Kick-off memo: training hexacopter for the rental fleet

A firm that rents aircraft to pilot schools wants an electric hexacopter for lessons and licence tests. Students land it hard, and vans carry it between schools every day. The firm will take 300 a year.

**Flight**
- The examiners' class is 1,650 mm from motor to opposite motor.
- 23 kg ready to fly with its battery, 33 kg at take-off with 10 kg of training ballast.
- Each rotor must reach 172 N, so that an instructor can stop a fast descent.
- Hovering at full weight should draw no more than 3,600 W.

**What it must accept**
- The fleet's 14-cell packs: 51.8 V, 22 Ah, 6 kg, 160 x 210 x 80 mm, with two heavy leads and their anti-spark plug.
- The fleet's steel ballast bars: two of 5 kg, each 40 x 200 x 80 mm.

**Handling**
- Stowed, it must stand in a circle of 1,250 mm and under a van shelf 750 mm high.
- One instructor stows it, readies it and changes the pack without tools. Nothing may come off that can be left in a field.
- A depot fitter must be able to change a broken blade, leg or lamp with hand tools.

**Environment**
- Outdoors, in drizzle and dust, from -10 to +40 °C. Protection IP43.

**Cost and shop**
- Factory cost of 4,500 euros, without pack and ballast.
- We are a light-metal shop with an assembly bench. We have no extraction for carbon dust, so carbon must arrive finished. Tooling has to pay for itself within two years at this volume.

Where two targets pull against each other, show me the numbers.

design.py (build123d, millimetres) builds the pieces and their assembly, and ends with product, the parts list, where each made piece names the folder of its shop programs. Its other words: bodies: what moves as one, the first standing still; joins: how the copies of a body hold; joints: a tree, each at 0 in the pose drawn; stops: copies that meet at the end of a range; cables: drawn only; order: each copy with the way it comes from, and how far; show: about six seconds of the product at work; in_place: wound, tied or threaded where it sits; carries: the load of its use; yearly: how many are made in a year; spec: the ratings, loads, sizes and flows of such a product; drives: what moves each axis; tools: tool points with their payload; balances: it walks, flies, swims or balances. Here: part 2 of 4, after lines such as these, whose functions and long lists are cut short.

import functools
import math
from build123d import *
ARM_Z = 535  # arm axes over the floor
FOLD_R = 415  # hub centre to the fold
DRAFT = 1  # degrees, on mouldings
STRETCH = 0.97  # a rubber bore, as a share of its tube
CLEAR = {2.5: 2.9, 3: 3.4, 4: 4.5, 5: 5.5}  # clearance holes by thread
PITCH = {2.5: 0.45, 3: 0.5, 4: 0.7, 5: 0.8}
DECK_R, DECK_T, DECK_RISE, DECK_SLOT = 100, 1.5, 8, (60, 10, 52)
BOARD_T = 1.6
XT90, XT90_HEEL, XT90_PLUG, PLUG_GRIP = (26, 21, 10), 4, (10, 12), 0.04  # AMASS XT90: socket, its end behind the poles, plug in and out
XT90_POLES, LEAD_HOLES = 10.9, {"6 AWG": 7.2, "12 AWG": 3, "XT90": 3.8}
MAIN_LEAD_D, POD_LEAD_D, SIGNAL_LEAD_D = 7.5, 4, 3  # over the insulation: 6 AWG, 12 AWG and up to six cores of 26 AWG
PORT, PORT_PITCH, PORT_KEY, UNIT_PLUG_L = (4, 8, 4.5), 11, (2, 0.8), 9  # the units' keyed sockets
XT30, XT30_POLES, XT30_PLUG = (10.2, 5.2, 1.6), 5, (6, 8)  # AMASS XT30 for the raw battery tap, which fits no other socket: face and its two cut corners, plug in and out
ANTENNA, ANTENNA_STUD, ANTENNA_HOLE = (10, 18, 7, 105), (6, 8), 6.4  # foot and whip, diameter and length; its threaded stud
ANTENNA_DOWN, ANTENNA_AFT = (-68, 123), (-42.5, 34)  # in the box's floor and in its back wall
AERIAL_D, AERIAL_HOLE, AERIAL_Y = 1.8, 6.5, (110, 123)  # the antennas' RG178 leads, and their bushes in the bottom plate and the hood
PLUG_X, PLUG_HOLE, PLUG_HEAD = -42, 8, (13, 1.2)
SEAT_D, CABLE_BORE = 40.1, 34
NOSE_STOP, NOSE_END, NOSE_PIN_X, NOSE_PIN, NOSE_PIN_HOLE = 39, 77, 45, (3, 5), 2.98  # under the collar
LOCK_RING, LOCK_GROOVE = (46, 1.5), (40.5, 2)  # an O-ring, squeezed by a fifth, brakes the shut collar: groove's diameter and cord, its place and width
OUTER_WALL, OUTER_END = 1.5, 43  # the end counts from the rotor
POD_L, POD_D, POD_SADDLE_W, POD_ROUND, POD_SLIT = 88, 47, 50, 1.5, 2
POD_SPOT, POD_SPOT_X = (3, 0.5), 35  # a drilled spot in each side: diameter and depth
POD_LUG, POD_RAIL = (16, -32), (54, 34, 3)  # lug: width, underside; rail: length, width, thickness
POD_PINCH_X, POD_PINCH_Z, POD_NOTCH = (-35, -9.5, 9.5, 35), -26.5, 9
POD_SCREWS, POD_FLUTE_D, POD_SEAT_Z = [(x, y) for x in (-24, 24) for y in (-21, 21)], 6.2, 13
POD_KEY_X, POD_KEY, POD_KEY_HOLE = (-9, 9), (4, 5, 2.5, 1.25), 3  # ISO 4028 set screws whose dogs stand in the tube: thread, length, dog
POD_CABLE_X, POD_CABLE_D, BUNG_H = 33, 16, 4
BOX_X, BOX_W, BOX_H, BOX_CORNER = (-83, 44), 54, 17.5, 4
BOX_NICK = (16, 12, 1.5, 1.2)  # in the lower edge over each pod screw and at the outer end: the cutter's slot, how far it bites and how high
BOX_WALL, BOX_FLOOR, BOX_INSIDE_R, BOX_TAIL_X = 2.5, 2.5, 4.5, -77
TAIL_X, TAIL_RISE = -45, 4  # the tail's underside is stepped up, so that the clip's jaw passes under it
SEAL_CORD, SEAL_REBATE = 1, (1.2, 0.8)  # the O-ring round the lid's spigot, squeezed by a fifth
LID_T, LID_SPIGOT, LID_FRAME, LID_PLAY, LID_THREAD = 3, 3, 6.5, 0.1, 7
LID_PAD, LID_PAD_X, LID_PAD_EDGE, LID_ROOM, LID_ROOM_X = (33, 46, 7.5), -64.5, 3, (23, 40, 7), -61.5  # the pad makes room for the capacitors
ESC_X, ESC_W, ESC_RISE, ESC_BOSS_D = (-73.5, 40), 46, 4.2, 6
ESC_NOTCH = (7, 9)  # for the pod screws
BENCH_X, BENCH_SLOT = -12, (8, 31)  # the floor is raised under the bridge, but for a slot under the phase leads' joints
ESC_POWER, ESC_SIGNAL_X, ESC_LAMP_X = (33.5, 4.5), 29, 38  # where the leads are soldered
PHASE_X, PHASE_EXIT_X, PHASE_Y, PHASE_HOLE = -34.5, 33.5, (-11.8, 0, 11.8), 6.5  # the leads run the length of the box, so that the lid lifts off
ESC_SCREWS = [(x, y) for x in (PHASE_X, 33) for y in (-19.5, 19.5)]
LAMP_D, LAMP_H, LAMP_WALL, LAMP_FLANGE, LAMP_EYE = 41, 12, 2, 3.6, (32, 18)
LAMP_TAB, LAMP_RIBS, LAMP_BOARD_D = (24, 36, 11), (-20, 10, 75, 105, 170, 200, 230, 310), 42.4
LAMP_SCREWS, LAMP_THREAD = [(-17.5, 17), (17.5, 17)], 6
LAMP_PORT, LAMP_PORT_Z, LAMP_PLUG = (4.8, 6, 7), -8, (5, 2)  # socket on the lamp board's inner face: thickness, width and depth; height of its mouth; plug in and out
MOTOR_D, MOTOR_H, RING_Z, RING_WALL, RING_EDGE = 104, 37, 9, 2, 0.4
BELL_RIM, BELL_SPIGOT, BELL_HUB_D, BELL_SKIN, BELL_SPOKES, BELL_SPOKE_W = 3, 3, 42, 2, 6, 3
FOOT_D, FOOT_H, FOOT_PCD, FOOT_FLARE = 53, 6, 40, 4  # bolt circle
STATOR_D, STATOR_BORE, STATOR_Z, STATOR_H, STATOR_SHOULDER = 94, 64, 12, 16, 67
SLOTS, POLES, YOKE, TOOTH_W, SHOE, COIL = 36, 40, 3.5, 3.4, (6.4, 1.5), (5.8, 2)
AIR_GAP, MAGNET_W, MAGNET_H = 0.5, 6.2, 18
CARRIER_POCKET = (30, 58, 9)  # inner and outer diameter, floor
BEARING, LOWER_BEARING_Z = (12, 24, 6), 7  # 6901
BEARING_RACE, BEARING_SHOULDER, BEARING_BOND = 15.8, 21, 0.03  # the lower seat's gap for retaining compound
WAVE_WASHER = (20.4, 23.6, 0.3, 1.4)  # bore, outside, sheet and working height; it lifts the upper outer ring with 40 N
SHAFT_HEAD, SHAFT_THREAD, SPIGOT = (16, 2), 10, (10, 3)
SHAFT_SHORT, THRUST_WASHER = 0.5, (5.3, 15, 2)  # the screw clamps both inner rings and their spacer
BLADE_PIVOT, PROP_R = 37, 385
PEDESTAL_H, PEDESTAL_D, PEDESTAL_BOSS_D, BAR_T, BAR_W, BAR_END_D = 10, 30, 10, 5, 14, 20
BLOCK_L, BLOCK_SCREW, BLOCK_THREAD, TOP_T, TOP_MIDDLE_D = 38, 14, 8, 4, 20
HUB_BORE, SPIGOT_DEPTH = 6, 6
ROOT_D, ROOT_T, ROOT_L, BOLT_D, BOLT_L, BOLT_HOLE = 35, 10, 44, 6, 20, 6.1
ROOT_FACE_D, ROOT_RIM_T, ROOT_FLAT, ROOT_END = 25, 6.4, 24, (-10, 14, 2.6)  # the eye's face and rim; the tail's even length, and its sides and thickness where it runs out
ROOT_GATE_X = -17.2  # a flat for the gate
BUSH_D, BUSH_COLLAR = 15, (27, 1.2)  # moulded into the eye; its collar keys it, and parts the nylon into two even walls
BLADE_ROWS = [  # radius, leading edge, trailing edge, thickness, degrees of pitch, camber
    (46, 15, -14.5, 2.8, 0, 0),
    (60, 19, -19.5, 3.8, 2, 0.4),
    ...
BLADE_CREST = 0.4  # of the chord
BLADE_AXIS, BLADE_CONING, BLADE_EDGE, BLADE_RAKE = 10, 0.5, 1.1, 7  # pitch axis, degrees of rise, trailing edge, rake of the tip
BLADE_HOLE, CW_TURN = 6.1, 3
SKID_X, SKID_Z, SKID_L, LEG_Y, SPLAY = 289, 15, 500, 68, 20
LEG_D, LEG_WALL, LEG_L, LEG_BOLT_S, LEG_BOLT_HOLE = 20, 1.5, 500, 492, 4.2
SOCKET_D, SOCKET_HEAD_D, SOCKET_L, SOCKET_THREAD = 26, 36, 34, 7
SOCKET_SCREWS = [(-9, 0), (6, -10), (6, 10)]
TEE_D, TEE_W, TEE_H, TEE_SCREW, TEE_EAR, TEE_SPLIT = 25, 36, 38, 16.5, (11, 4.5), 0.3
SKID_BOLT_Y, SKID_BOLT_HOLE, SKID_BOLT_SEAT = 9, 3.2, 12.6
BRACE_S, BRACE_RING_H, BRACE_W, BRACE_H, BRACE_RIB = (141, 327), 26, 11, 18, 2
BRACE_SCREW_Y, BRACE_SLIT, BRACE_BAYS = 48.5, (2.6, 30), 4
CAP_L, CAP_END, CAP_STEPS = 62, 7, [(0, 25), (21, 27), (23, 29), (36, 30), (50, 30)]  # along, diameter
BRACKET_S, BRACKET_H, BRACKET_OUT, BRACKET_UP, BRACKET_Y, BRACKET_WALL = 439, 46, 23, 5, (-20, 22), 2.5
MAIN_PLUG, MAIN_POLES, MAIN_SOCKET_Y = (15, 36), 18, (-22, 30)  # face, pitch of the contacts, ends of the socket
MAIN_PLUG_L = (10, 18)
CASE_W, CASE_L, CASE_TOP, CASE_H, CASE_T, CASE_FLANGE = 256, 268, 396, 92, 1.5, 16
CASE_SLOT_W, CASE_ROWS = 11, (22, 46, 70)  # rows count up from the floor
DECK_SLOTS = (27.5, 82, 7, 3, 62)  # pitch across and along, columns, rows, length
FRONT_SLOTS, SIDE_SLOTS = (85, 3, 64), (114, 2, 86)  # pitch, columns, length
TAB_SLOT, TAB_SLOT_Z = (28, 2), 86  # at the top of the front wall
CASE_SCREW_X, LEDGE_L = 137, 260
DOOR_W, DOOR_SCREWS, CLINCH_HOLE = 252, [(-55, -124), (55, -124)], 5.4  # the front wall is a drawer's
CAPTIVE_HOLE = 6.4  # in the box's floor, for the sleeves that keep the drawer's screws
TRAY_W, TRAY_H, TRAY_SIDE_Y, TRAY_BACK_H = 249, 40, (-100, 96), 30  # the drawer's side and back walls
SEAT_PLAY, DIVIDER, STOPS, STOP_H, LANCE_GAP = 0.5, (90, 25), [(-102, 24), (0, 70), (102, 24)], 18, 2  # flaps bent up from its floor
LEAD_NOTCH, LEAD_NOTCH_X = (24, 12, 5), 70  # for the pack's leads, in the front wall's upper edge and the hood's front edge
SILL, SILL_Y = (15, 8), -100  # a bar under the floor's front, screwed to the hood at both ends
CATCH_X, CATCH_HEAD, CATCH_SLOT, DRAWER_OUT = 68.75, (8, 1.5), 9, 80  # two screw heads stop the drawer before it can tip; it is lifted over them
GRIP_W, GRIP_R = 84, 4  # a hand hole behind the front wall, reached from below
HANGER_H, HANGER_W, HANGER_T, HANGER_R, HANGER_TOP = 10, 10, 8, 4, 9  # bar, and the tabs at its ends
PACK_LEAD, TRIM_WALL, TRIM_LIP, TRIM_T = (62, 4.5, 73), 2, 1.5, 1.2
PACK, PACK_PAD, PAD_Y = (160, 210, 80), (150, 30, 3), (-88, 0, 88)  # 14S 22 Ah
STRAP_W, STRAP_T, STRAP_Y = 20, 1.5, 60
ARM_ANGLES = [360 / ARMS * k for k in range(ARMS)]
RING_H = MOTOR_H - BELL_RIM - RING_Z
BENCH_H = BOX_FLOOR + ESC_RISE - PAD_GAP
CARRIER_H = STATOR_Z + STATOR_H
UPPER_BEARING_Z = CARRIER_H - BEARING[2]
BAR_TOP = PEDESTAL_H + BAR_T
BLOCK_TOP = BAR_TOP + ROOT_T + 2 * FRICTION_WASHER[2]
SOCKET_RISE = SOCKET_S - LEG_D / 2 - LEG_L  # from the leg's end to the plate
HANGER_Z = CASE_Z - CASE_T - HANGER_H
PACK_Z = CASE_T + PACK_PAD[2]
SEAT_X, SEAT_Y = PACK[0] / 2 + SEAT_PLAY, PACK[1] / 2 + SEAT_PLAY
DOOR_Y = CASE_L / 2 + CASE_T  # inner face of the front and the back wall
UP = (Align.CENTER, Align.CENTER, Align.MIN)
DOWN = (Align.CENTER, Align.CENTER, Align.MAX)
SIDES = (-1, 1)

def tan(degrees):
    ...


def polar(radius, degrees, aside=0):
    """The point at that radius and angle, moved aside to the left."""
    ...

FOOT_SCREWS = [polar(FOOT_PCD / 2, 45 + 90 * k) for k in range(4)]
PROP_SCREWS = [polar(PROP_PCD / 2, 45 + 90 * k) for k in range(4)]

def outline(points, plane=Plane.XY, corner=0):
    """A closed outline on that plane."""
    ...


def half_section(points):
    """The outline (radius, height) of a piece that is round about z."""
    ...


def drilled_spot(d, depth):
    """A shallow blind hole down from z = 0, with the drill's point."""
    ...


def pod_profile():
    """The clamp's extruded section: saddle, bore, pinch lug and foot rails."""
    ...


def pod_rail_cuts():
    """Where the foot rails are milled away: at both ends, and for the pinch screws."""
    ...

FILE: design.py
def make_pod_clamp():
    lug, low = POD_LUG
    with BuildPart() as clamp:
        extrude(Plane.YZ * pod_profile(), amount=POD_L / 2, both=True)
        revolve(outline([(-POD_L / 2, 0), (-POD_L / 2, SEAT_D / 2 + 0.8), (0.8 - POD_L / 2, SEAT_D / 2), (OUTER_END, SEAT_D / 2), (OUTER_END, 0)]), Axis.X, mode=Mode.SUBTRACT)
        with Locations([Plane((POD_SPOT_X, s * POD_D / 2, 0), z_dir=(0, s, 0)) for s in SIDES]):
            add(drilled_spot(*POD_SPOT), mode=Mode.SUBTRACT)
        Box(POD_L, POD_SLIT, -low, align=DOWN, mode=Mode.SUBTRACT)
        extrude(Pos(0, 0, low) * pod_rail_cuts(), amount=POD_RAIL[2] + 0.5, mode=Mode.SUBTRACT)
        with Locations([(x, y, POD_SEAT_Z) for x, y in POD_SCREWS]):
            Cylinder(POD_FLUTE_D / 2, POD_SEAT_Z - low, align=DOWN, mode=Mode.SUBTRACT)
            Hole(CLEAR[3] / 2, POD_D / 2)
        with Locations((POD_CABLE_X, 0, 0)):
            Cylinder(POD_CABLE_D / 2, POD_D, align=UP, mode=Mode.SUBTRACT)
        with Locations(Plane.XZ):
            with Locations([(x, 0) for x in POD_KEY_X]):
                Hole(POD_KEY[0] / 2)
            with Locations([(x, POD_PINCH_Z) for x in POD_PINCH_X]):
                Cylinder(CLEAR[4] / 2, lug / 2, align=UP, mode=Mode.SUBTRACT)
                Cylinder(4 / 2, lug / 2, align=DOWN, mode=Mode.SUBTRACT)
        with Locations(Plane.YZ.offset(POD_L / 2)), Locations(LAMP_SCREWS):
            add(tapped(3, LAMP_THREAD), mode=Mode.SUBTRACT)
    return clamp.part


def box_plan(inset, corner):
    with BuildSketch() as plan:
        with Locations((sum(BOX_X) / 2, 0)):
            RectangleRounded(BOX_X[1] - BOX_X[0] - 2 * inset, BOX_W - 2 * inset, corner)
    return plan.sketch


def box_wells():
    """Where the floor lies low: beyond the bench, and in the slot across it."""
    with BuildSketch() as wells:
        with Locations((BENCH_X, 0)):
            RectangleRounded(BOX_X[1] - BOX_WALL - BENCH_X, BOX_W - 2 * BOX_WALL, BOX_INSIDE_R, align=(Align.MIN, Align.CENTER))
        with Locations((PHASE_X, 0)):
            RectangleRounded(*BENCH_SLOT, 2.5)
    return wells.sketch


def box_bosses():
    """The board's seats: each runs into the wall beside it, with the cutter's radius."""
    with BuildSketch() as free:
        add(seal_plan(0))
        with Locations([(x, math.copysign(BOX_W / 2, y)) for x, y in ESC_SCREWS]):
            SlotCenterToCenter(BOX_W - 2 * abs(ESC_SCREWS[0][1]), ESC_BOSS_D, rotation=90, mode=Mode.SUBTRACT)
        offset(amount=-2.1)
        offset(amount=2.1)
    with BuildSketch() as bosses:
        add(box_plan(BOX_WALL / 2, BOX_INSIDE_R))
        add(free.sketch, mode=Mode.SUBTRACT)
    return bosses.sketch


def seal_plan(out):
    """The box's inner wall, moved out into the rim."""
    return box_plan(BOX_WALL - out, BOX_INSIDE_R + out)


def box_nicks():
    length, width, bite, _ = BOX_NICK
    with BuildSketch() as nicks:
        with Locations([(x, math.copysign((BOX_W + width) / 2 - bite, y)) for x, y in POD_SCREWS]):
            SlotOverall(length, width)
        with Locations((BOX_X[1] + width / 2 - bite, 0)):
            SlotOverall(length, width, rotation=90)
    return nicks.sketch


def make_controller_box():
    with BuildPart() as box:
        extrude(box_plan(0, BOX_CORNER), amount=BOX_H)
        extrude(Pos(0, 0, BENCH_H) * seal_plan(0), amount=BOX_H, mode=Mode.SUBTRACT)
        extrude(Pos(0, 0, BOX_FLOOR) * box_wells(), amount=BOX_H, mode=Mode.SUBTRACT)
        extrude(Pos(0, 0, BOX_H) * seal_plan(SEAL_REBATE[0]), amount=-SEAL_REBATE[1], mode=Mode.SUBTRACT)
        extrude(box_bosses(), amount=BOX_FLOOR + ESC_RISE)
        with Locations((TAIL_X, 0)):
            Box(BOX_W, BOX_W, TAIL_RISE, align=(Align.MAX, Align.CENTER, Align.MIN), mode=Mode.SUBTRACT)
        extrude(box_nicks(), amount=BOX_NICK[3], mode=Mode.SUBTRACT)
        with Locations(ESC_SCREWS):
            Hole(2.5 / 2)
        with Locations(POD_SCREWS + [(BOX_TAIL_X, 0)]):
            Hole(CLEAR[3] / 2)
        with Locations((POD_CABLE_X, 0)):
            Hole(POD_CABLE_D / 2)
    return box.part


def lid_plans():
    """The lid's spigot, the hollow in it."""
    with BuildSketch() as pad:
        with Locations((LID_PAD_X, 0)):
            RectangleRounded(*LID_PAD[:2], BOX_CORNER)
    with BuildSketch() as room:
        with Locations((LID_ROOM_X, 0)):
            RectangleRounded(*LID_ROOM[:2], BOX_INSIDE_R)
    with BuildSketch() as hollow:
        with Locations((BOX_TAIL_X + 4, 0)):
            RectangleRounded(BOX_X[1] - BOX_WALL - LID_SPIGOT - BOX_TAIL_X - 4, BOX_W - 2 * (BOX_WALL + LID_FRAME), BOX_INSIDE_R, align=(Align.MIN, Align.CENTER))
    return box_plan(BOX_WALL + LID_PLAY, BOX_INSIDE_R), hollow.sketch, pad.sketch, room.sketch


def make_controller_lid():
    spigot, hollow, pad, room = lid_plans()
    with BuildPart() as lid:
        extrude(box_plan(0, BOX_CORNER), amount=LID_T)
        extrude(spigot, amount=-LID_SPIGOT)
        extrude(pad, amount=LID_T + LID_PAD[2])
        chamfer(lid.edges().group_by(Axis.Z)[-1], LID_PAD_EDGE)
        extrude(hollow, amount=-LID_SPIGOT, mode=Mode.SUBTRACT)
        extrude(room, amount=LID_ROOM[2], both=True, mode=Mode.SUBTRACT)
        with Locations(POD_SCREWS):
            Hole(3 / 2)
        with Locations(Plane((BOX_TAIL_X, 0, -LID_SPIGOT), z_dir=(0, 0, -1))):
            add(tapped(3, LID_THREAD), mode=Mode.SUBTRACT)
        with Locations(FOOT_SCREWS):
            Hole(CLEAR[4] / 2)
        with Locations([(PHASE_EXIT_X, y) for y in PHASE_Y]):
            Hole(PHASE_HOLE / 2)
    return lid.part


def make_controller_board():
    with BuildPart() as board:
        with BuildSketch():
            with Locations((sum(ESC_X) / 2, 0)):
                RectangleRounded(ESC_X[1] - ESC_X[0], ESC_W, 2)
            with Locations([(x, math.copysign(ESC_W / 2, y)) for x, y in POD_SCREWS]):
                RectangleRounded(*ESC_NOTCH, 2, mode=Mode.SUBTRACT)
            with Locations(ESC_SCREWS):
                Circle(2.7 / 2, mode=Mode.SUBTRACT)
            with Locations([(ESC_POWER[0], s * ESC_POWER[1]) for s in SIDES] + [(PHASE_X, y) for y in PHASE_Y]):
                Circle(LEAD_HOLES["12 AWG"] / 2, mode=Mode.SUBTRACT)
        extrude(amount=BOARD_T)
    return board.part


def make_slab(length, width, thick, corner):
    """A pad, or the pack."""
    with BuildPart() as slab:
        with BuildSketch():
            RectangleRounded(length, width, corner)
        extrude(amount=thick)
    return slab.part


def make_lid_seal():
    path = seal_plan((SEAL_REBATE[0] - LID_PLAY) / 2).wire()
    with BuildPart() as seal:
        with BuildSketch(Plane(path @ 0, z_dir=path % 0)):
            Circle(SEAL_CORD / 2)
        sweep(path=path)
    return seal.part


def make_lock_ring():
    with BuildPart() as ring:
        Torus(sum(LOCK_RING) / 2, LOCK_RING[1] / 2)
    return ring.part


def make_lead_bung():
    """Its bores are a little under the leads, and seal on them."""
    power, signal = (ESC_POWER[0] - POD_CABLE_X, ESC_POWER[1]), ESC_SIGNAL_X - POD_CABLE_X
    with BuildPart() as bung:
        Cylinder(POD_CABLE_D / 2 + 0.5, BUNG_H, align=UP)
        for spot, d in (*(((power[0], s * power[1]), POD_LEAD_D) for s in SIDES), ((signal, 0), SIGNAL_LEAD_D), ((ESC_LAMP_X - POD_CABLE_X, 0), 1.5)):
            with Locations(spot):
                Hole(d / 2 - 0.05)
    return bung.part


def lamp_body():
    (eye, top), (tab, reach, depth) = LAMP_EYE, LAMP_TAB
    with BuildPart() as body:
        revolve(half_section([(0, 0), (POD_D / 2, 0), (POD_D / 2 - 0.1, LAMP_FLANGE), (LAMP_D / 2, LAMP_FLANGE), (LAMP_D / 2 - 0.4, LAMP_H), (eye / 2 + 2, LAMP_H + 1), (eye / 2 + 1, top), (eye / 2 - 3, top),
                              (eye / 2 - 4, top - 1.5), (0, top)]), Axis.Z)
        with Locations(LAMP_SCREWS):
            Cone(4, 3.9, LAMP_FLANGE, align=UP)
        with BuildSketch():
            for angle in LAMP_RIBS:
                with Locations(Rot(0, 0, angle) * Pos(POD_D / 2 - 3.3, 0)):
                    Rectangle(6, 2)
        extrude(amount=LAMP_H - 1, taper=DRAFT)
        with BuildSketch():
            with Locations((0, -reach)):
                RectangleRounded(tab, reach - 10, 5, align=(Align.CENTER, Align.MIN))
        extrude(amount=depth, taper=2 * DRAFT)
    return body.part


def lamp_room():
    (eye, top), (tab, reach, depth), bore = LAMP_EYE, LAMP_TAB, LAMP_D / 2 - LAMP_WALL
    with BuildPart() as room:
        with BuildSketch():
            with Locations((0, LAMP_WALL - reach)):
                RectangleRounded(tab - 2 * LAMP_WALL, reach - 12, 3, align=(Align.CENTER, Align.MIN))
        extrude(amount=depth - LAMP_WALL, taper=2 * DRAFT)
        Cone(LAMP_BOARD_D / 2 + 1.2, LAMP_BOARD_D / 2 + 1.4, depth, align=UP, mode=Mode.SUBTRACT)
        revolve(half_section([(0, 0), (LAMP_BOARD_D / 2 + 0.2, 0), (LAMP_BOARD_D / 2 + 0.1, BOARD_T), (bore, BOARD_T), (bore - 0.2, LAMP_H - 1.5), (eye / 2, LAMP_H - 0.5), (eye / 2 - 1, top - 3.5), (0, top - 2.5)]), Axis.Z)
        with Locations(LAMP_SCREWS):
            Cylinder(CLEAR[3] / 2, LAMP_FLANGE, align=UP)
    return room.part


def make_lamp_lens():
    with BuildPart() as lens:
        add(lamp_body())
        add(lamp_room(), mode=Mode.SUBTRACT)
    return lens.part


def make_lamp_board():
    with BuildPart() as board:
        Cylinder(LAMP_BOARD_D / 2, BOARD_T, align=UP)
    return board.part


# Motor


def carrier_outside():
    flare = FOOT_H + FOOT_FLARE
    return [(FOOT_D / 2 - 0.5, 0), (FOOT_D / 2, 0.5), (FOOT_D / 2, FOOT_H), (STATOR_SHOULDER / 2, flare), (STATOR_SHOULDER / 2, STATOR_Z), (STATOR_BORE / 2 - 0.03, STATOR_Z),
            (STATOR_BORE / 2 - 0.03, CARRIER_H - 0.5), (STATOR_BORE / 2 - 0.53, CARRIER_H)]


def carrier_inside():
    """The upper bearing slides in its seat, on the wave washer; the lower one takes the thrust against the shoulder, and is bonded in with retaining compound, which holds when the seat is hot."""
    slide, bond, shoulder = BEARING[1] / 2 + 0.015, (BEARING[1] + BEARING_BOND) / 2, BEARING_SHOULDER / 2
    upper, lower = UPPER_BEARING_Z - WAVE_WASHER[3], LOWER_BEARING_Z + BEARING[2]
    return [(slide + 0.4, CARRIER_H), (slide, CARRIER_H - 0.4), (slide, upper), (shoulder, upper), (shoulder, lower), (bond, lower), (bond, 0.4), (bond + 0.4, 0)]


def make_motor_base():
    inner, outer, floor = CARRIER_POCKET
    with BuildPart() as base:
        revolve(half_section(carrier_outside() + carrier_inside()), Axis.Z)
        with BuildSketch(Plane.XY.offset(floor)):
            Circle(outer / 2)
            Circle(inner / 2, mode=Mode.SUBTRACT)
        extrude(amount=CARRIER_H, mode=Mode.SUBTRACT)
        with Locations(FOOT_SCREWS):
            Hole(4 / 2)
    return base.part


@functools.cache
def make_stator_core():
    with BuildPart() as core:
        with BuildSketch():
            Circle(STATOR_BORE / 2 + YOKE)
            with PolarLocations(STATOR_D / 2, SLOTS):
                Rectangle((STATOR_D - STATOR_BORE) / 2 - 1, TOOTH_W, align=(Align.MAX, Align.CENTER))
                Rectangle(SHOE[1], SHOE[0], align=(Align.MAX, Align.CENTER))
            Circle(STATOR_D / 2 - 0.01, mode=Mode.INTERSECT)
            Circle(STATOR_BORE / 2, mode=Mode.SUBTRACT)
        extrude(amount=STATOR_H)
    return core.part


def make_stator_winding():
    (width, head), inner, outer = COIL, STATOR_BORE / 2 + YOKE + 0.5, STATOR_D / 2 - SHOE[1]
    with BuildPart() as winding:
        with Locations((0, 0, STATOR_H / 2)), PolarLocations((inner + outer) / 2, SLOTS):
            Box(outer - inner, width, STATOR_H + 2 * head)
        with BuildSketch(Plane.XY.offset(-head + 0.5)):  # the links from coil to coil
            Circle(inner + 3)
            Circle(inner + 1, mode=Mode.SUBTRACT)
        extrude(amount=1)
        with Locations((0, 0, STATOR_H / 2)), PolarLocations((inner + outer) / 2, SLOTS):
            Box(outer - inner, TOOTH_W, STATOR_H, mode=Mode.SUBTRACT)
    return winding.part


def make_magnet_ring():
    outer, inner = MOTOR_D / 2 - RING_WALL - 0.05, STATOR_D / 2 + AIR_GAP
    with BuildPart() as ring:
        with BuildSketch():
            Circle(outer)
            Circle(outer - 0.5, mode=Mode.SUBTRACT)  # the cage that spaces the magnets
            with PolarLocations(inner, POLES):
                Rectangle(outer - inner - 0.2, MAGNET_W, align=(Align.MIN, Align.CENTER))
        extrude(amount=MAGNET_H)
    return ring.part


def make_rotor_ring():
    with BuildPart() as ring:
        with BuildSketch():
            Circle(MOTOR_D / 2)
            Circle(MOTOR_D / 2 - RING_WALL, mode=Mode.SUBTRACT)
        extrude(amount=RING_H)
        chamfer(ring.edges().filter_by(GeomType.CIRCLE), RING_EDGE)
    return ring.part


def bell_outside():
    """From the top face round to the nose that stands on the upper bearing; the top face is at 0."""
    spigot, under, nose = MOTOR_D / 2 - RING_WALL - 0.04, -BELL_RIM - BELL_SPIGOT, CARRIER_H - MOTOR_H
    return [(MOTOR_D / 2 - 1.5, 0), (MOTOR_D / 2, -1.5), (MOTOR_D / 2, -BELL_RIM), (spigot, -BELL_RIM), (spigot, under + 0.4), (spigot - 0.4, under), (BEARING_RACE / 2 + 2, under), (BEARING_RACE / 2 - 0.2, nose)]


def bell_pockets():
    with BuildSketch() as pockets:
        Circle(MOTOR_D / 2 - 2 * RING_WALL)
        Circle(BELL_HUB_D / 2, mode=Mode.SUBTRACT)
        with PolarLocations(0, BELL_SPOKES):
            Rectangle(MOTOR_D, BELL_SPOKE_W, mode=Mode.SUBTRACT)
        fillet(pockets.vertices(), 4.5)
    return pockets.sketch


def bell_inside():
    """The shaft's bore and the seat of its head, from the nose up."""
    (head, sunk), bore = SHAFT_HEAD, BEARING[0] / 2 - 0.015
    return [(bore, CARRIER_H - MOTOR_H), (bore, -sunk - 0.7), (bore + 0.7, -sunk), (head / 2 + 0.2, -sunk), (head / 2 + 0.2, 0)]


def make_rotor_bell():
    with BuildPart() as bell:
        revolve(half_section(bell_outside() + bell_inside()), Axis.Z)
        extrude(Pos(0, 0, -BELL_SKIN) * bell_pockets(), amount=-BELL_SPIGOT - BELL_RIM, mode=Mode.SUBTRACT)  # the spokes fan the windings
        with Locations(PROP_SCREWS):
            Hole(3 / 2)
    return bell.part


def shaft_outside():
    """It slides through the lower bearing; the upper one and the bell are pressed on."""
    (head, sunk), (spigot, rise), foot = SHAFT_HEAD, SPIGOT, LOWER_BEARING_Z + SHAFT_SHORT
    slide, press, step, top = BEARING[0] / 2 - 0.01, BEARING[0] / 2 + 0.003, UPPER_BEARING_Z - foot, MOTOR_H - foot
    return [(slide - 0.5, 0), (slide, 0.5), (slide, step - 1), (press, step), (press, top - sunk), (head / 2, top - sunk), (head / 2, top - 0.2),
            (spigot / 2 - 0.03, top - 0.2), (spigot / 2 - 0.03, top + rise - 0.5), (spigot / 2 - 0.53, top + rise)]


def make_rotor_shaft():
    profile = shaft_outside()
    with BuildPart() as shaft:
        revolve(half_section([(0, 0), *profile, (0, profile[-1][1])]), Axis.Z)
        with Locations(Plane((0, 0, 0), z_dir=(0, 0, -1))):
            add(tapped(5, SHAFT_THREAD), mode=Mode.SUBTRACT)
    return shaft.part


# Propeller


def prop_bar(middle=0):
    """A bar with a round end at each pivot, and a round middle if it has one."""
    with BuildSketch() as bar:
        Rectangle(BAR_W, 2 * BLADE_PIVOT)
        with GridLocations(0, 2 * BLADE_PIVOT, 1, 2):
            Circle(BAR_END_D / 2)
        if middle:
            Circle(middle / 2)
        fillet(bar.vertices().filter_by(lambda v: abs(abs(v.X) - BAR_W / 2) < 0.01), 8)
    return bar.sketch


def prop_hub_plans():
    """Pedestal, bar and centre block, seen from above."""
    with BuildSketch() as pedestal:
        Circle(PEDESTAL_D / 2)
        SlotOverall(BLOCK_L + 6, BAR_W, rotation=90)
        with Locations(PROP_SCREWS):
            Circle(PEDESTAL_BOSS_D / 2)
        offset(amount=3.2)
        offset(amount=-3.2)
    with BuildSketch() as bar:
        add(prop_bar())
        Circle(PEDESTAL_D / 2)
        with Locations(PROP_SCREWS):  # the four bosses rise to the bar's top
            Circle(PEDESTAL_BOSS_D / 2)
        offset(amount=3.2)
        offset(amount=-3.2)
    with BuildSketch() as block:
        RectangleRounded(BAR_W - 2, BLOCK_L, 3)
    return pedestal.sketch, bar.sketch, block.sketch


def make_propeller_hub():
    pedestal, bar, block = prop_hub_plans()
    with BuildPart() as hub:
        extrude(pedestal, amount=PEDESTAL_H)
        extrude(Pos(0, 0, PEDESTAL_H) * bar, amount=BAR_T)
        extrude(Pos(0, 0, BAR_TOP) * block, amount=BLOCK_TOP - BAR_TOP)
        Cylinder(SPIGOT[0] / 2, SPIGOT_DEPTH, align=UP, mode=Mode.SUBTRACT)
        Hole(HUB_BORE / 2)
        with Locations(PROP_SCREWS):
            Hole(CLEAR[3] / 2)
        with GridLocations(0, 2 * BLADE_PIVOT, 1, 2):
            Hole(BOLT_HOLE / 2)
        with Locations((0, 0, BLOCK_TOP)), GridLocations(0, 2 * BLOCK_SCREW, 1, 2):
            add(tapped(3, BLOCK_THREAD), mode=Mode.SUBTRACT)
    return hub.part


def make_propeller_plate():
    with BuildPart() as plate:
        with BuildSketch():
            add(prop_bar(TOP_MIDDLE_D))
            SlotOverall(15, 6, rotation=90, mode=Mode.SUBTRACT)
            with GridLocations(0, 2 * BLADE_PIVOT, 1, 2):
                Circle(BOLT_HOLE / 2, mode=Mode.SUBTRACT)
            with GridLocations(0, 2 * BLOCK_SCREW, 1, 2):
                Circle(CLEAR[3] / 2, mode=Mode.SUBTRACT)
            with GridLocations(0, BLOCK_SCREW + BLADE_PIVOT - 2, 1, 2):
                SlotOverall(8, 5, rotation=90, mode=Mode.SUBTRACT)
        extrude(amount=TOP_T)
    return plate.part


def camber_point(row, c):
    """The point (y, z) of a blade section's camber line, at the share c of its chord."""
    radius, lead, trail, _, pitch, camber = row
    y, side = lead + c * (trail - lead), BLADE_CREST if c < BLADE_CREST else 1 - BLADE_CREST
    return y, max(radius - BLADE_ROWS[2][0], 0) * tan(BLADE_CONING) + (y - BLADE_AXIS) * tan(pitch) + camber * (0.5 - ((c - BLADE_CREST) / side) ** 2)


def blade_section(row):
    """An under-cambered aerofoil with a round nose."""
    radius, thick = row[0], row[3]
    shape = [(1, 0), (0.8, 0.36), (0.55, 0.78), (0.3, 1), (0.12, 0.84), (0.03, 0.48)]  # along the chord, share of the thickness
    spot = lambda c, rise: tuple(Vector(camber_point(row, c)) + Vector(0, rise))
    half = lambda c, t: (c * BLADE_EDGE + t * (thick - BLADE_EDGE / 3)) / 2
    upper = [spot(c, half(c, t)) for c, t in shape]
    lower = [spot(c, -half(c, t)) for c, t in reversed(shape)]
    with BuildSketch(Plane.YZ.offset(radius - BLADE_PIVOT)) as section:
        with BuildLine():
            add(Edge.make_spline([Vector(p) for p in upper + [spot(0, 0)] + lower], parameters=[s * math.sqrt(c) for s, cs in ((-1, shape), (1, [(0, 0)] + shape[::-1])) for c, _ in cs]))
            Line(lower[-1], upper[0])
        make_face()
    return section.sketch


@functools.cache
def blade_body():
    """The anticlockwise blade without its bolt hole; it points along x from its pivot."""
    tip, lead, trail = PROP_R - BLADE_PIVOT, *BLADE_ROWS[-1][1:3]
    (back, front, thin), rim = ROOT_END, ROOT_RIM_T / 2
    with BuildPart() as root:
        with BuildSketch():
            Circle(ROOT_D / 2)
            Polygon((0, -ROOT_D / 2), (ROOT_L, back), (ROOT_L, front), (0, ROOT_D / 2), align=None)
        extrude(amount=ROOT_T / 2, both=True, taper=3 * DRAFT)
        extrude(outline([(x, s * z) for s in SIDES for x, z in ((ROOT_GATE_X, rim), (ROOT_FLAT, rim), (ROOT_L, thin / 2))[::s]], Plane.XZ), amount=ROOT_D, both=True, mode=Mode.INTERSECT)
        revolve(half_section([(r, s * z) for s in SIDES for r, z in ((0, ROOT_T / 2), (ROOT_FACE_D / 2, ROOT_T / 2), (ROOT_D / 2 - 0.6, rim))[::s]]), Axis.Z)
    with BuildPart() as blade:
        loft([blade_section(row) for row in BLADE_ROWS])
        add(root.part)
        extrude(outline([(tip + 1, lead - 3), (tip - BLADE_RAKE - 2, trail - 5), (tip + 1, trail - 5)]), amount=20, both=True, mode=Mode.SUBTRACT)
    return blade.part


def bush_outside():
    """From one end to the middle of the collar."""
    (collar, thick), r = BUSH_COLLAR, BUSH_D / 2
    return [(r, ROOT_T / 2), (r, thick / 2 + 0.5), (r + 0.5, thick / 2), (collar / 2 - 0.4, thick / 2), (collar / 2, thick / 2 - 0.4), (collar / 2, 0)]


def bush_body():
    with BuildPart() as body:
        revolve(half_section([(0, ROOT_T / 2), *bush_outside(), (0, 0)]), Axis.Z)
        mirror(about=Plane.XY)
    return body.part


def make_blade_bush():
    with BuildPart() as bush:
        add(bush_body())
        Hole(BLADE_HOLE / 2)
    return bush.part


def make_blade_ccw():
    with BuildPart() as blade:
        add(blade_body())
        add(bush_body(), mode=Mode.SUBTRACT)
    return blade.part


def make_blade_cw():
    with BuildPart() as blade:
        add(mirror(make_blade_ccw(), about=Plane.XZ, mode=Mode.PRIVATE))
    return blade.part


# Landing gear; z runs up the leg, y along the skid


def make_leg():
    with BuildPart() as leg:
        Cylinder(LEG_D / 2, LEG_L, align=UP)
        Hole(LEG_D / 2 - LEG_WALL)
        with Locations(Plane.XZ), Locations((0, LEG_BOLT_S - LEG_D / 2)):
            Hole(LEG_BOLT_HOLE / 2)
    return leg.part


def make_skid():
    with BuildPart() as skid:
        Cylinder(LEG_D / 2, SKID_L)
        Hole(LEG_D / 2 - LEG_WALL)
        with Locations(Plane.YZ), Locations([(0, s * LEG_Y + SKID_BOLT_Y) for s in SIDES]):
            Hole(SKID_BOLT_HOLE / 2)
    return skid.part


def socket_face():
    """The face that lies under the bottom plate; the leg's end is at 0."""
    return Pos(0, 0, SOCKET_RISE) * Rot(0, SPLAY, 0)


def socket_outside():
    top = SOCKET_RISE + SOCKET_HEAD_D / 2 * tan(SPLAY) + 1
    return [(SOCKET_D / 2 - 0.5, -SOCKET_L), (SOCKET_D / 2, 0.5 - SOCKET_L), (SOCKET_D / 2, -2), (SOCKET_HEAD_D / 2, 3), (SOCKET_HEAD_D / 2, top)]


def socket_inside():
    bore = LEG_D / 2 + 0.05
    return [(bore, 0), (bore, 0.5 - SOCKET_L), (bore + 0.5, -SOCKET_L)]


def make_leg_socket():
    profile = socket_outside()
    with BuildPart() as socket:
        revolve(half_section(profile + [(0, profile[-1][1]), (0, 0)] + socket_inside()), Axis.Z)
        split(bisect_by=Plane(socket_face()), keep=Keep.BOTTOM)
        with Locations(socket_face()), Locations(SOCKET_SCREWS):
            add(tapped(4, SOCKET_THREAD), mode=Mode.SUBTRACT)
        with Locations(Plane.XZ), Locations((0, LEG_BOLT_S - LEG_D / 2 - LEG_L)):
            Hole(LEG_BOLT_HOLE / 2)
    return socket.part


def tee_body():
    """Half a tee, split at z = 0, with the skid along x and the leg along y."""
    ear, thick = TEE_EAR
    with BuildPart() as body:
        Cylinder(TEE_D / 2, TEE_W + 2, rotation=(0, 90, 0))
        Cylinder(TEE_D / 2, TEE_H + 1, rotation=(-90, 0, 0), align=UP)
        extrude(outline([(-TEE_W / 2, -TEE_D), (TEE_W / 2, -TEE_D), (TEE_W / 2, TEE_H), (-TEE_W / 2, TEE_H)]), amount=TEE_D, taper=DRAFT, mode=Mode.INTERSECT)
        for side in SIDES:
            with BuildSketch():
                with Locations((side * TEE_SCREW, TEE_SCREW)):
                    Circle(ear / 2)
                add(outline([(side * x, y) for x, y in ((8, 8), (TEE_W / 2 - 1, 8), (TEE_SCREW, TEE_SCREW), (TEE_SCREW + 3, TEE_SCREW + 3), (8, TEE_H - 4))][::side]))
            extrude(amount=thick, dir=(0, 0, 1), taper=2 * DRAFT)
        with Locations((0, 0, LEG_D / 2 - 2)), GridLocations(2 * SKID_BOLT_Y, 0, 2, 1):
            Cone(3.8, 3.6, SKID_BOLT_SEAT - LEG_D / 2 + 2, align=UP)  # seats for the skid's bolt
        split(bisect_by=Plane.XY.offset(TEE_SPLIT))
    return body.part

def tee_room():
    with BuildPart() as room:
        Cylinder(LEG_D / 2, TEE_W + 2, rotation=(0, 90, 0))
        Cylinder(LEG_D / 2, TEE_H + 1, rotation=(-90, 0, 0), align=UP)
        with Locations([(s * TEE_SCREW, TEE_SCREW) for s in SIDES]):
            Cylinder(CLEAR[3] / 2, TEE_EAR[1], align=UP)
        with GridLocations(2 * SKID_BOLT_Y, 0, 2, 1):
            Cylinder(SKID_BOLT_HOLE / 2, SKID_BOLT_SEAT, align=UP)
    return room.part


def make_tee_half():
    with BuildPart() as tee:
        add(tee_body())
        add(tee_room(), mode=Mode.SUBTRACT)
    return tee.part


@functools.cache
def brace_body():
    """Two slit rings and a latticed bar, before the screw holes."""
    slit, slit_end = BRACE_SLIT
    span, half = slit_end - BRACE_RIB, BRACE_W / 2 - BRACE_RIB
    lean = BRACE_RING_H / 2 * tan(DRAFT / 2)
    with BuildPart() as brace:
        with BuildSketch():
            Rectangle(BRACE_W, 2 * LEG_Y)
        extrude(amount=BRACE_H / 2, taper=DRAFT / 2)
        with GridLocations(0, 2 * LEG_Y, 1, 2):
            Cone(TEE_D / 2, TEE_D / 2 - 2 * lean, BRACE_RING_H / 2, align=UP)
            Cone(LEG_D / 2, LEG_D / 2 + lean, BRACE_RING_H / 2, align=UP, mode=Mode.SUBTRACT)
        with BuildSketch() as bays:
            Rectangle(2 * half, 2 * span)
            for k in range(BRACE_BAYS):
                with Locations((0, (2 * k + 1 - BRACE_BAYS) * span / BRACE_BAYS)):
                    Rectangle(BRACE_RIB, 2.6 * span / BRACE_BAYS, rotation=SIDES[k % 2] * math.degrees(math.atan2(BRACE_W - BRACE_RIB, 2 * span / BRACE_BAYS)), mode=Mode.SUBTRACT)
            fillet(bays.vertices(), 0.6)
            with GridLocations(0, LEG_Y + slit_end, 1, 2):
                SlotOverall(LEG_Y - slit_end, slit, rotation=90)
        extrude(amount=BRACE_RING_H / 2, dir=(0, 0, 1), taper=-DRAFT / 2, mode=Mode.SUBTRACT)
        mirror(about=Plane.XY)
    return brace.part


def make_leg_brace():
    with BuildPart() as brace:
        add(brace_body())
        with Locations(Plane.YZ), GridLocations(2 * BRACE_SCREW_Y, 0, 2, 1):
            Hole(CLEAR[4] / 2)
    return brace.part


def make_skid_cap():
    bore, (last, d) = STRETCH * LEG_D / 2, CAP_STEPS[-1]
    with BuildPart() as cap:
        with BuildSketch(Plane.XZ):
            with BuildLine():
                Polyline((0, CAP_L), (0, CAP_L - CAP_END), (bore, CAP_L - CAP_END), (bore, 1), (bore + 1, 0), *[(d / 2, z) for z, d in CAP_STEPS])
                TangentArc((d / 2, last), (d / 2 - (CAP_L - last), CAP_L), tangent=(0, 1))
                Line((d / 2 - (CAP_L - last), CAP_L), (0, CAP_L))
            make_face()
        revolve(axis=Axis.Z)
        for z, _ in CAP_STEPS[-2:]:
            with Locations((0, 0, z - 2)):
                Torus(d / 2 + 0.3, 1, mode=Mode.SUBTRACT)
    return cap.part


def make_plug_bracket():
    (wide, tall), (front, back) = MAIN_PLUG, BRACKET_Y
    with BuildPart() as bracket:
        Cylinder(TEE_D / 2 + 0.5, BRACKET_H)
        with Locations((-TEE_D / 2 - 3, 0)):
            Box(14, 10, 14)  # pinch lugs
        with BuildSketch(Plane.XZ.offset(-front)):
            with Locations((BRACKET_OUT, BRACKET_UP)):
                RectangleRounded(wide + 2 * BRACKET_WALL, tall + 2 * BRACKET_WALL, 4)
        extrude(amount=front - back)
        with Locations((TEE_D / 2, 0, BRACKET_UP - 2)):
            Box(6, 18, tall)
        Hole(LEG_D / 2)
        Box(LEG_D + 5, 2, BRACKET_H, align=(Align.MAX, Align.CENTER, Align.CENTER), mode=Mode.SUBTRACT)
        with Locations(Plane.XZ), Locations((-TEE_D / 2 - 5, 0)):
            Hole(CLEAR[3] / 2)
        with BuildSketch(Plane.XZ.offset(-front)):
            with Locations((BRACKET_OUT, BRACKET_UP)):
                RectangleRounded(wide + 0.2, tall + 0.2, 2)
        extrude(amount=front - back, mode=Mode.SUBTRACT)
    return bracket.part


# Battery and ballast box; z counts from the top of its floor


def bent(points, thickness, radius, plane):
    """The section of a bent sheet along that centre line."""
    with BuildSketch(plane) as section:
        with BuildLine():
            FilletPolyline(*points, radius=radius + thickness / 2)
        trace(line_width=thickness)
    return section.sketch


def deck_slots():
    across, along, columns, rows, length = DECK_SLOTS
    with BuildSketch() as slots:
        with GridLocations(across, along, columns, rows):
            SlotOverall(length, CASE_SLOT_W, rotation=90)
    return slots.sketch


def wall_slots(pitch, columns, length):
    with BuildSketch() as slots:
        with Locations([(0, z) for z in CASE_ROWS]), GridLocations(pitch, 0, columns, 1):
            SlotOverall(length, CASE_SLOT_W)
    return slots.sketch


CASE_SCREWS = [(x * CASE_SCREW_X, y * BRACE_SCREW_Y) for x in SIDES for y in SIDES]
SILL_SCREWS, CATCH_SCREWS = ([(s * x, SILL_Y) for s in SIDES] for x in (CASE_SCREW_X, CATCH_X))


def hood_openings():
    with BuildSketch() as openings:
        add([deck_slots(), Pos(0, -CASE_L / 2 - CASE_H) * lead_notch()])
        with Locations((0, AERIAL_Y[1])):
            Circle(AERIAL_HOLE / 2)
    return openings.sketch


def floor_openings():
    with BuildSketch() as openings:
        add(deck_slots())
        with Locations((0, SILL_Y - SILL[0] / 2)):
            RectangleRounded(GRIP_W, CASE_L / 2, GRIP_R, align=(Align.CENTER, Align.MAX))
        with Locations(DOOR_SCREWS):
            Circle(CAPTIVE_HOLE / 2)
        with Locations(CASE_SCREWS + SILL_SCREWS + CATCH_SCREWS):
            Circle(CLEAR[4] / 2)
        with Locations(ANTENNA_DOWN):
            Circle(ANTENNA_HOLE / 2)
    return openings.sketch


def back_openings():
    with BuildSketch() as openings:
        add(wall_slots(*FRONT_SLOTS))
        with Locations(ANTENNA_AFT):
            Circle(ANTENNA_HOLE / 2)
    return openings.sketch


def make_box_hood():
    x, edge, low, top = (CASE_W - CASE_T) / 2, CASE_W / 2 + CASE_FLANGE, CASE_T / 2, CASE_H - CASE_T / 2
    with BuildPart() as hood:
        extrude(bent([(-edge, low), (-x, low), (-x, top), (x, top), (x, low), (edge, low)], CASE_T, CASE_T, Plane.XZ), amount=CASE_L / 2, both=True)
        extrude(hood_openings(), amount=CASE_H, mode=Mode.SUBTRACT)
        extrude(Plane.YZ * wall_slots(*SIDE_SLOTS), amount=CASE_W, both=True, mode=Mode.SUBTRACT)
        with Locations(CASE_SCREWS + SILL_SCREWS):
            Hole(CLEAR[4] / 2)
    return hood.part


def make_box_floor():
    back = DOOR_Y + CASE_T / 2
    with BuildPart() as floor:
        extrude(bent([(-CASE_L / 2, -CASE_T / 2), (back, -CASE_T / 2), (back, CASE_H)], CASE_T, CASE_T, Plane.YZ), amount=CASE_W / 2, both=True)
        with GridLocations(CASE_W + CASE_FLANGE, 0, 2, 1):
            Box(CASE_FLANGE, LEDGE_L, CASE_T, align=DOWN)  # ledges under the hood's flanges
        extrude(floor_openings(), amount=-CASE_T, mode=Mode.SUBTRACT)
        extrude(Plane.XZ * back_openings(), amount=-CASE_L, mode=Mode.SUBTRACT)
    return floor.part


def make_box_sill():
    with BuildPart() as sill:
        Box(CASE_W + 2 * CASE_FLANGE, *SILL, align=DOWN)
        with Locations([(x, 0) for x, _ in SILL_SCREWS + CATCH_SCREWS]):
            Hole(4 / 2)
    return sill.part


def flap_length(height):
    """How much of the drawer's floor a flap of that height takes, from where its bend begins."""
    return math.pi / 2 * 1.38 * CASE_T + height - 2 * CASE_T


def tray_cuts():
    """What is missing from the drawer's floor: the side walls' and the flaps' own metal, the gaps round them, the hand hole and the catches' slots."""
    (front, back), (length, high) = TRAY_SIDE_Y, DIVIDER
    with BuildSketch() as cuts:
        for side, edge in zip(SIDES, (Align.MAX, Align.MIN)):
            with Locations((side * (TRAY_W / 2 - 2 * CASE_T), (front + back) / 2)):
                Rectangle(TRAY_H, back - front + 2 * LANCE_GAP, align=(edge, Align.CENTER))
            with Locations((side * (SEAT_X - CASE_T), 0)):
                Rectangle(flap_length(high) + LANCE_GAP, length + 2 * LANCE_GAP, align=(edge, Align.CENTER))
        for x, wide in STOPS:
            with Locations((x, CASE_T - SEAT_Y)):
                Rectangle(wide + 2 * LANCE_GAP, flap_length(STOP_H) + LANCE_GAP, align=(Align.CENTER, Align.MAX))
        with Locations((0, CASE_T - SEAT_Y)):
            RectangleRounded(GRIP_W, DOOR_Y - SEAT_Y - 2 * CASE_T, GRIP_R, align=(Align.CENTER, Align.MAX))
        with Locations([(x, y + DRAWER_OUT / 2) for x, y in CATCH_SCREWS]):
            SlotCenterToCenter(DRAWER_OUT, CATCH_SLOT, rotation=90)
    return cuts.sketch


def lead_notch(grow=0):
    wide, deep, corner = LEAD_NOTCH
    with BuildSketch() as notch:
        with Locations((LEAD_NOTCH_X, CASE_H)):
            RectangleRounded(wide + 2 * grow, 2 * (deep + grow), corner + grow)
    return notch.sketch


def door_openings():
    with BuildSketch() as openings:
        add([wall_slots(*FRONT_SLOTS), lead_notch()])
        with Locations((0, TAB_SLOT_Z)):
            SlotOverall(*TAB_SLOT)
    return openings.sketch


def make_box_door():
    """The box's front wall, and behind it a drawer with a seat for the pack and one for ballast on each side."""
    mid, (front, back), (length, high) = CASE_T / 2, TRAY_SIDE_Y, DIVIDER
    flap = lambda side, face, top, plane: bent([(side * (face - 2 * CASE_T), mid), (side * (face + mid), mid), (side * (face + mid), top)], CASE_T, CASE_T, plane)
    with BuildPart() as door:
        extrude(bent([(-DOOR_Y - mid, CASE_H), (-DOOR_Y - mid, mid), (SEAT_Y + mid, mid), (SEAT_Y + mid, TRAY_BACK_H)], CASE_T, CASE_T, Plane.YZ), amount=DOOR_W / 2, both=True)
        extrude(Plane.XZ.offset(CASE_L / 2) * door_openings(), amount=3 * CASE_T, mode=Mode.SUBTRACT)
        extrude(tray_cuts(), amount=CASE_T, mode=Mode.SUBTRACT)
        for side in SIDES:
            extrude(flap(side, TRAY_W / 2 - CASE_T, TRAY_H, Plane.XZ.offset(-(front + back) / 2)), amount=(back - front) / 2, both=True)
            extrude(flap(side, SEAT_X, high, Plane.XZ), amount=length / 2, both=True)
        for x, wide in STOPS:
            extrude(flap(-1, SEAT_Y, STOP_H, Plane.YZ.offset(x)), amount=wide / 2, both=True)
        with GridLocations(TRAY_W, 2 * STRAP_Y, 2, 2):
            Box(6 * CASE_T, STRAP_W + 2, 4 * CASE_T, align=UP, mode=Mode.SUBTRACT)  # the straps pass under the side walls
        with Locations(DOOR_SCREWS):
            Hole(CLINCH_HOLE / 2)
    return door.part


def hanger_seat():
    """Where the right tab's screw leaves the brace; the hanger's underside is at 0."""
    return Vector(SKID_X, SKID_Z - HANGER_Z) + Vector(polar(BRACE_S[1], 90 + SPLAY, BRACE_W / 2))


def hanger_plan():
    """A bar on edge, with a tab at each end that leans along the legs."""
    inward, up, seat = Vector(polar(HANGER_T, 180 + SPLAY)), Vector(polar(1, 90 + SPLAY)), hanger_seat()
    level = lambda spot, z: spot + up * ((z - spot.Y) / up.Y)
    half = [level(seat, 0), seat + up * HANGER_TOP, seat + inward + up * HANGER_TOP, level(seat + inward, HANGER_H)]
    with BuildSketch() as plan:
        add(outline([(p.X, p.Y) for p in half] + [(-p.X, p.Y) for p in reversed(half)]))
        for z, radius in ((0, HANGER_R + HANGER_T), (HANGER_H, HANGER_R)):
            fillet(plan.vertices().filter_by(lambda v: abs(v.Y - z) < 0.01), radius)
        fillet(plan.vertices().filter_by(lambda v: v.Y > seat.Y), 2)
    return plan.sketch


def hanger_holes():
    """The mouths of the holes for the box's screws and the brace's, z pointing out of the metal."""
    seat = hanger_seat()
    return [Location(Plane((s * x, y, 0), z_dir=(s * u, v, 0))) for s in SIDES for x, y, (u, v) in ((CASE_SCREW_X, HANGER_H, (0, 1)), (seat.X, seat.Y, polar(1, SPLAY)))]


def make_box_hanger():
    with BuildPart() as hanger:
        extrude(hanger_plan(), amount=HANGER_W / 2, both=True)
        with Locations(hanger_holes()):
            Hole(CLEAR[4] / 2, HANGER_H + 1)
    return hanger.part


# Standard parts and bought units


def blind_depth(d, thread):
    """To the drill's point: the core hole goes three pitches deeper than the thread."""
    return thread + 3 * PITCH[d] + (d - PITCH[d]) / 2 / tan(59)


def tapped(d, depth):
    """A blind tapped hole down from z = 0."""
    core, drilled = (d - PITCH[d]) / 2, depth + 3 * PITCH[d]
    with BuildPart() as hole:
        revolve(half_section([(0, 0), (d / 2, 0), (d / 2, -depth), (core, -depth), (core, -drilled), (0, -blind_depth(d, depth))]), Axis.Z)
    return hole.part


def make_cap_screw(d, length):
    head, key = {2.5: (4.5, 2), 3: (5.5, 2.5), 4: (7, 3), 5: (8.5, 4)}[d]  # ISO 4762
    with BuildPart() as screw:
        revolve(half_section([(0, -length), (d / 2, -length), (d / 2, 0), (head / 2, 0), (head / 2, 0.9 * d), (head / 2 - 0.1 * d, d), (0, d)]), Axis.Z)
        with BuildSketch(Plane.XY.offset(d)):
            RegularPolygon(key / 2, 6, major_radius=False)
        extrude(amount=-0.55 * d, mode=Mode.SUBTRACT)
    return screw.part


def make_button_screw(d, length):
    head, key, high = 1.9 * d, {3: 2, 4: 2.5, 5: 3}[d], 0.55 * d  # ISO 7380
    with BuildPart() as screw:
        with BuildSketch(Plane.XZ):
            with BuildLine():
                Polyline((0.4 * d, high), (0, high), (0, -length), (d / 2, -length), (d / 2, 0), (head / 2, 0), (head / 2, 0.08 * d))
                RadiusArc((0.4 * d, high), (head / 2, 0.08 * d), 1.1 * d)
            make_face()
        revolve(axis=Axis.Z)
        with BuildSketch(Plane.XY.offset(high)):
            RegularPolygon(key / 2, 6, major_radius=False)
        extrude(amount=-0.35 * d, mode=Mode.SUBTRACT)
    return screw.part


def make_sunk_screw(d, length):
    head, high, key = {4: (8.96, 2.48, 2.5)}[d]  # ISO 10642
    with BuildPart() as screw:
        revolve(half_section([(0, -length), (d / 2, -length), (d / 2, -high), (head / 2, 0), (0, 0)]), Axis.Z)
        with BuildSketch():
            RegularPolygon(key / 2, 6, major_radius=False)
        extrude(amount=-0.4 * d, mode=Mode.SUBTRACT)
    return screw.part


def make_tapping_screw():
    with BuildPart() as screw:
        revolve(half_section([(0, -9.5), (0.3, -9.5), (1.45, -7.2), (1.45, 0), (2.75, 0), (2.75, 1.4), (1.8, 2.4), (0, 2.4)]), Axis.Z)
    return screw.part


def make_locknut(d):
    flats, hexagon, high = {3: (5.5, 2.4, 4), 4: (7, 3.2, 5), 5: (8, 4.7, 6.2)}[d]  # ISO 10511
    with BuildPart() as nut:
        with BuildSketch():
            RegularPolygon(flats / 2, 6, major_radius=False)
        extrude(amount=hexagon)
        Cylinder(0.46 * flats, high, align=UP)
        Hole(d / 2)
    return nut.part


def make_ring(bore, outside, thick):
    """A washer, a round spacer or a bearing's ring."""
    with BuildPart() as ring:
        Cylinder(outside / 2, thick, align=UP)
        Hole(bore / 2)
    return ring.part


def make_clinch_nut():
    with BuildPart() as nut:
        revolve(half_section([(2, -0.9), (2.7, -0.9), (2.7, 0), (3.95, 0), (3.95, 2), (2, 2)]), Axis.Z)
    return nut.part


def make_dog_screw():
    d, length, dog, point = POD_KEY
    with BuildPart() as screw:
        revolve(half_section([(0, -point), (dog / 2, -point), (dog / 2, 0), (d / 2 - 0.4, 0), (d / 2, 0.4), (d / 2, length - point - 0.4), (d / 2 - 0.4, length - point), (0, length - point)]), Axis.Z)
        with BuildSketch(Plane.XY.offset(length - point)):
            RegularPolygon(1, 6, major_radius=False)
        extrude(amount=-1.5, mode=Mode.SUBTRACT)
    return screw.part


def make_wave_washer(bore, outside, sheet, high):
    rim = lambda d: Edge.make_spline([(*polar(d / 2, a), (high - sheet) / 2 * (1 + math.cos(math.radians(3 * a)))) for a in range(0, 360, 10)], periodic=True)
    with BuildPart() as washer:
        extrude(Face.make_surface_from_curves(rim(bore), rim(outside)), amount=sheet, dir=(0, 0, 1))
    return washer.part


def make_blanking_plug():
    head, high = PLUG_HEAD
    with BuildPart() as plug:
        revolve(half_section([(0, -3.5), (PLUG_HOLE / 2 - 0.3, -3.5), (PLUG_HOLE / 2 + 0.2, -3), (PLUG_HOLE / 2 + 0.2, 0), (head / 2, 0), (head / 2 - 0.8, high), (0, high)]), Axis.Z)
    return plug.part


def make_thumb_screw():
    """Its thread is turned once through the sleeve's lip, in which the thin shank then hangs."""
    with BuildPart() as screw:
        revolve(half_section([(0, -5.2), (2, -5.2), (2, -0.7), (1.5, -0.7), (1.5, 6), (8, 6), (8, 9.5), (0, 9.5)]), Axis.Z)
    return screw.part


def make_screw_sleeve():
    """Pressed into the box's floor from below; the lip at its lower end is tapped M4, and over it the screw's thread has room to drop clear of the drawer."""
    with BuildPart() as sleeve:
        revolve(half_section([(2.25, -1.4), (CAPTIVE_HOLE / 2, -1.4), (CAPTIVE_HOLE / 2, 0), (4.5, 0), (4.5, 6), (2, 6), (2, 4), (2.25, 4)]), Axis.Z)
    return sleeve.part


def make_catch_screw():
    head, high = CATCH_HEAD
    with BuildPart() as screw:
        revolve(half_section([(0, -8), (2, -8), (2, 0), (head / 2, 0), (head / 2, high), (0, high)]), Axis.Z)
        with BuildSketch(Plane.XY.offset(high)):
            RegularPolygon(1, 6, major_radius=False)
        extrude(amount=-high, mode=Mode.SUBTRACT)
    return screw.part


def make_thin_nut():
    with BuildPart() as nut:  # ISO 4035 M6
        with BuildSketch():
            RegularPolygon(10 / 2, 6, major_radius=False)
        extrude(amount=3)
        Hole(6 / 2)
    return nut.part


def make_antenna():
    (foot, shoulder, whip, length), (stud, deep) = ANTENNA, ANTENNA_STUD
    with BuildPart() as antenna:
        revolve(half_section([(0, -deep), (stud / 2, -deep), (stud / 2, 0), (foot / 2, 0), (foot / 2, shoulder), (whip / 2 + 0.5, shoulder + 3), (whip / 2, length), (0, length)]), Axis.Z)
        fillet(antenna.edges().group_by(Axis.Z)[-1], 2)
    return antenna.part


def make_blade_bolt():
    top = BOLT_L + 4.5
    with BuildPart() as bolt:  # ISO 7379, 6 x 20, M5
        revolve(half_section([(0, -9.5), (2.5, -9.5), (2.5, -2.4), (1.93, -2.4), (1.93, 0), (BOLT_D / 2, 0), (BOLT_D / 2, BOLT_L), (5, BOLT_L), (5, top - 0.4), (4.6, top), (0, top)]), Axis.Z)
        with BuildSketch(Plane.XY.offset(top)):
            RegularPolygon(1.5, 6, major_radius=False)
        extrude(amount=-2.4, mode=Mode.SUBTRACT)
    return bolt.part


def make_standoff():
    with BuildPart() as standoff:
        Cylinder(0.59 * 5.5, DECK_RISE, align=UP)
        chamfer(standoff.edges().filter_by(GeomType.CIRCLE), 0.08 * 5.5)
        with BuildSketch():
            RegularPolygon(5.5 / 2, 6, major_radius=False, rotation=30)
        extrude(amount=DECK_RISE, mode=Mode.INTERSECT)
        with Locations((0, 0, DECK_RISE)):
            Cylinder(3 / 2, 6, align=DOWN, mode=Mode.SUBTRACT)
        Cylinder(3 / 2 - 0.65 * PITCH[3], 1.5 * PITCH[3], align=DOWN)  # undercut
        with Locations((0, 0, -1.5 * PITCH[3])):
            Cylinder(3 / 2, 6 - 1.5 * PITCH[3], align=DOWN)
        chamfer(standoff.edges().group_by(Axis.Z)[0], 0.6 * PITCH[3])
    return standoff.part


def make_dowel():
    with BuildPart() as dowel:
        Cylinder(NOSE_PIN[0] / 2, NOSE_PIN[1], align=UP)
        chamfer(dowel.edges().filter_by(GeomType.CIRCLE), 0.1 * NOSE_PIN[0])
    return dowel.part


def make_grommet(bore, hole, flange, panel, lip, spots=((0, 0),)):
    """Its bores are a little under the leads, and grip them."""
    half = [(0, lip), (flange / 2, lip), (flange / 2, 0), (hole / 2, 0)]
    with BuildPart() as grommet:
        revolve(half_section(half + [(r, -panel - z) for r, z in reversed(half)]), Axis.Z)
        with Locations(*spots):
            Hole(bore / 2)
    return grommet.part


def make_edge_trim():
    """Lines the notch that the pack's leads pass; the sheet lies under z = 0."""
    with BuildPart() as trim:
        for grow, z, height in ((TRIM_LIP, 0, TRIM_T), (0, -CASE_T, CASE_T), (TRIM_LIP, -CASE_T - TRIM_T, TRIM_T)):
            with BuildSketch(Plane.XY.offset(z)):
                add(lead_notch(grow))
                add(lead_notch(-TRIM_WALL), mode=Mode.SUBTRACT)
                Rectangle(CASE_W, 2 * CASE_H, mode=Mode.INTERSECT)
            extrude(amount=height)
    return trim.part


def port_face(grow=0):
    """A unit's socket with its keyway."""
    (_, wide, high), (key, rise) = PORT, PORT_KEY
    with BuildSketch() as face:
        Rectangle(wide + grow, high + grow)
        with Locations((0, high / 2)):
            Rectangle(key, 2 * rise)
    return face.sketch


def port(size, end, row):
    """The mouth of a socket in the +x or -x end of a unit, z pointing out and y up."""
    length, _, height, _, sockets = size
    return Pos(end * length / 2, (row - (sockets - 1) / 2) * PORT_PITCH, height / 2) * Rot(0, 0, 90 - 90 * end) * Location(Plane.YZ)


def tap_face(grow=0):
    wide, high, corner = XT30
    with BuildSketch() as face:
        Rectangle(wide + grow, high + grow)
        chamfer(face.vertices().group_by(Axis.X)[0], corner)
    return face.sketch


def make_unit(*size, inlet=False):
    """The case of an electronic unit, with a row of keyed sockets in each end, or with the battery tap's inlet in one."""
    length, width, height, corner, sockets = size
    with BuildPart() as unit:
        with BuildSketch():
            RectangleRounded(length, width, corner)
        extrude(amount=height)
        fillet(unit.edges().group_by(Axis.Z)[-1], 1.5)
        for end in SIDES:
            for row in range(sockets):
                face, deep = (tap_face(), XT30_PLUG[0]) if inlet and end < 0 else (port_face(), PORT[0])
                extrude(port(size, end, row) * face, amount=deep, both=True, mode=Mode.SUBTRACT)
    return unit.part


def make_tap_plug():
    with BuildPart() as plug:
        extrude(Pos(0, 0, -XT30_PLUG[0]) * tap_face(PLUG_GRIP), amount=sum(XT30_PLUG))
    return plug.part


def make_unit_plug():
    with BuildPart() as plug:
        extrude(Pos(0, 0, -PORT[0]) * port_face(PLUG_GRIP), amount=UNIT_PLUG_L)
    return plug.part


def make_xt90_socket():
    length, width, height = XT90
    with BuildPart() as socket:
        Box(length, width, height, align=(Align.MAX, Align.CENTER, Align.CENTER))
        Box(2 * XT90_PLUG[0], width - 2, height - 2, mode=Mode.SUBTRACT)
    return socket.part


def make_xt90_plug():
    (_, width, height), (inside, outside) = XT90, XT90_PLUG
    with BuildPart() as plug:
        Box(outside, width, height, align=(Align.MIN, Align.CENTER, Align.CENTER))
        Box(inside, width - 2 + PLUG_GRIP, height - 2 + PLUG_GRIP, align=(Align.MAX, Align.CENTER, Align.CENTER))
    return plug.part


def make_main_socket():
    """The aircraft's inlet: it takes the pack's plug in front, and its own leads are soldered under the cover behind."""
    (wide, tall), (front, back) = MAIN_PLUG, MAIN_SOCKET_Y
    with BuildPart() as socket:
        with BuildSketch():
            RectangleRounded(wide, tall, 2)
        extrude(amount=front - back)
        Box(wide - 4, tall - 4, MAIN_PLUG_L[0], align=DOWN, mode=Mode.SUBTRACT)
    return socket.part


def make_main_plug():
    (wide, tall), (inside, outside) = MAIN_PLUG, MAIN_PLUG_L
    with BuildPart() as plug:
        with BuildSketch():
            RectangleRounded(wide, tall, 2)
        extrude(amount=outside)
        Box(wide - 4 + PLUG_GRIP, tall - 4 + PLUG_GRIP, inside, align=DOWN)
    return plug.part


def make_lamp_socket():
    """It lies on the lamp board's inner face, with its mouth up."""
    thick, wide, deep = LAMP_PORT
    with BuildPart() as socket:
        Box(thick, wide, deep, align=DOWN)
        Box(thick - 2, wide - 2, 2 * LAMP_PLUG[0], mode=Mode.SUBTRACT)
    return socket.part


def make_lamp_plug():
    (thick, wide, _), (inside, outside) = LAMP_PORT, LAMP_PLUG
    with BuildPart() as plug:
        Box(thick - 0.6, wide, outside, align=UP)
        Box(thick - 2 + PLUG_GRIP, wide - 2 + PLUG_GRIP, inside, align=DOWN)
    return plug.part


def make_strap():
    """A loop that lies on the drawer's floor, and runs up outside its side walls and over ballast and pack."""
    half = [(TRAY_W / 2, CASE_T + STRAP_T), (TRAY_W / 2, TRAY_H), (PACK[0] / 2, PACK_Z + PACK[2])]
    inside = outline(half + [(-x, z) for x, z in reversed(half)])
    with BuildPart() as strap:
        with BuildSketch(Plane.XZ):
            offset(inside, amount=STRAP_T)
            add(inside, mode=Mode.SUBTRACT)
        extrude(amount=STRAP_W / 2, both=True)
    return strap.part


# Places
HUB = Pos(0, 0, ARM_Z)
ARM = [HUB * Rot(0, 0, a) for a in ARM_ANGLES]
FOLD = [arm * Pos(FOLD_R, 0, 0) for arm in ARM]
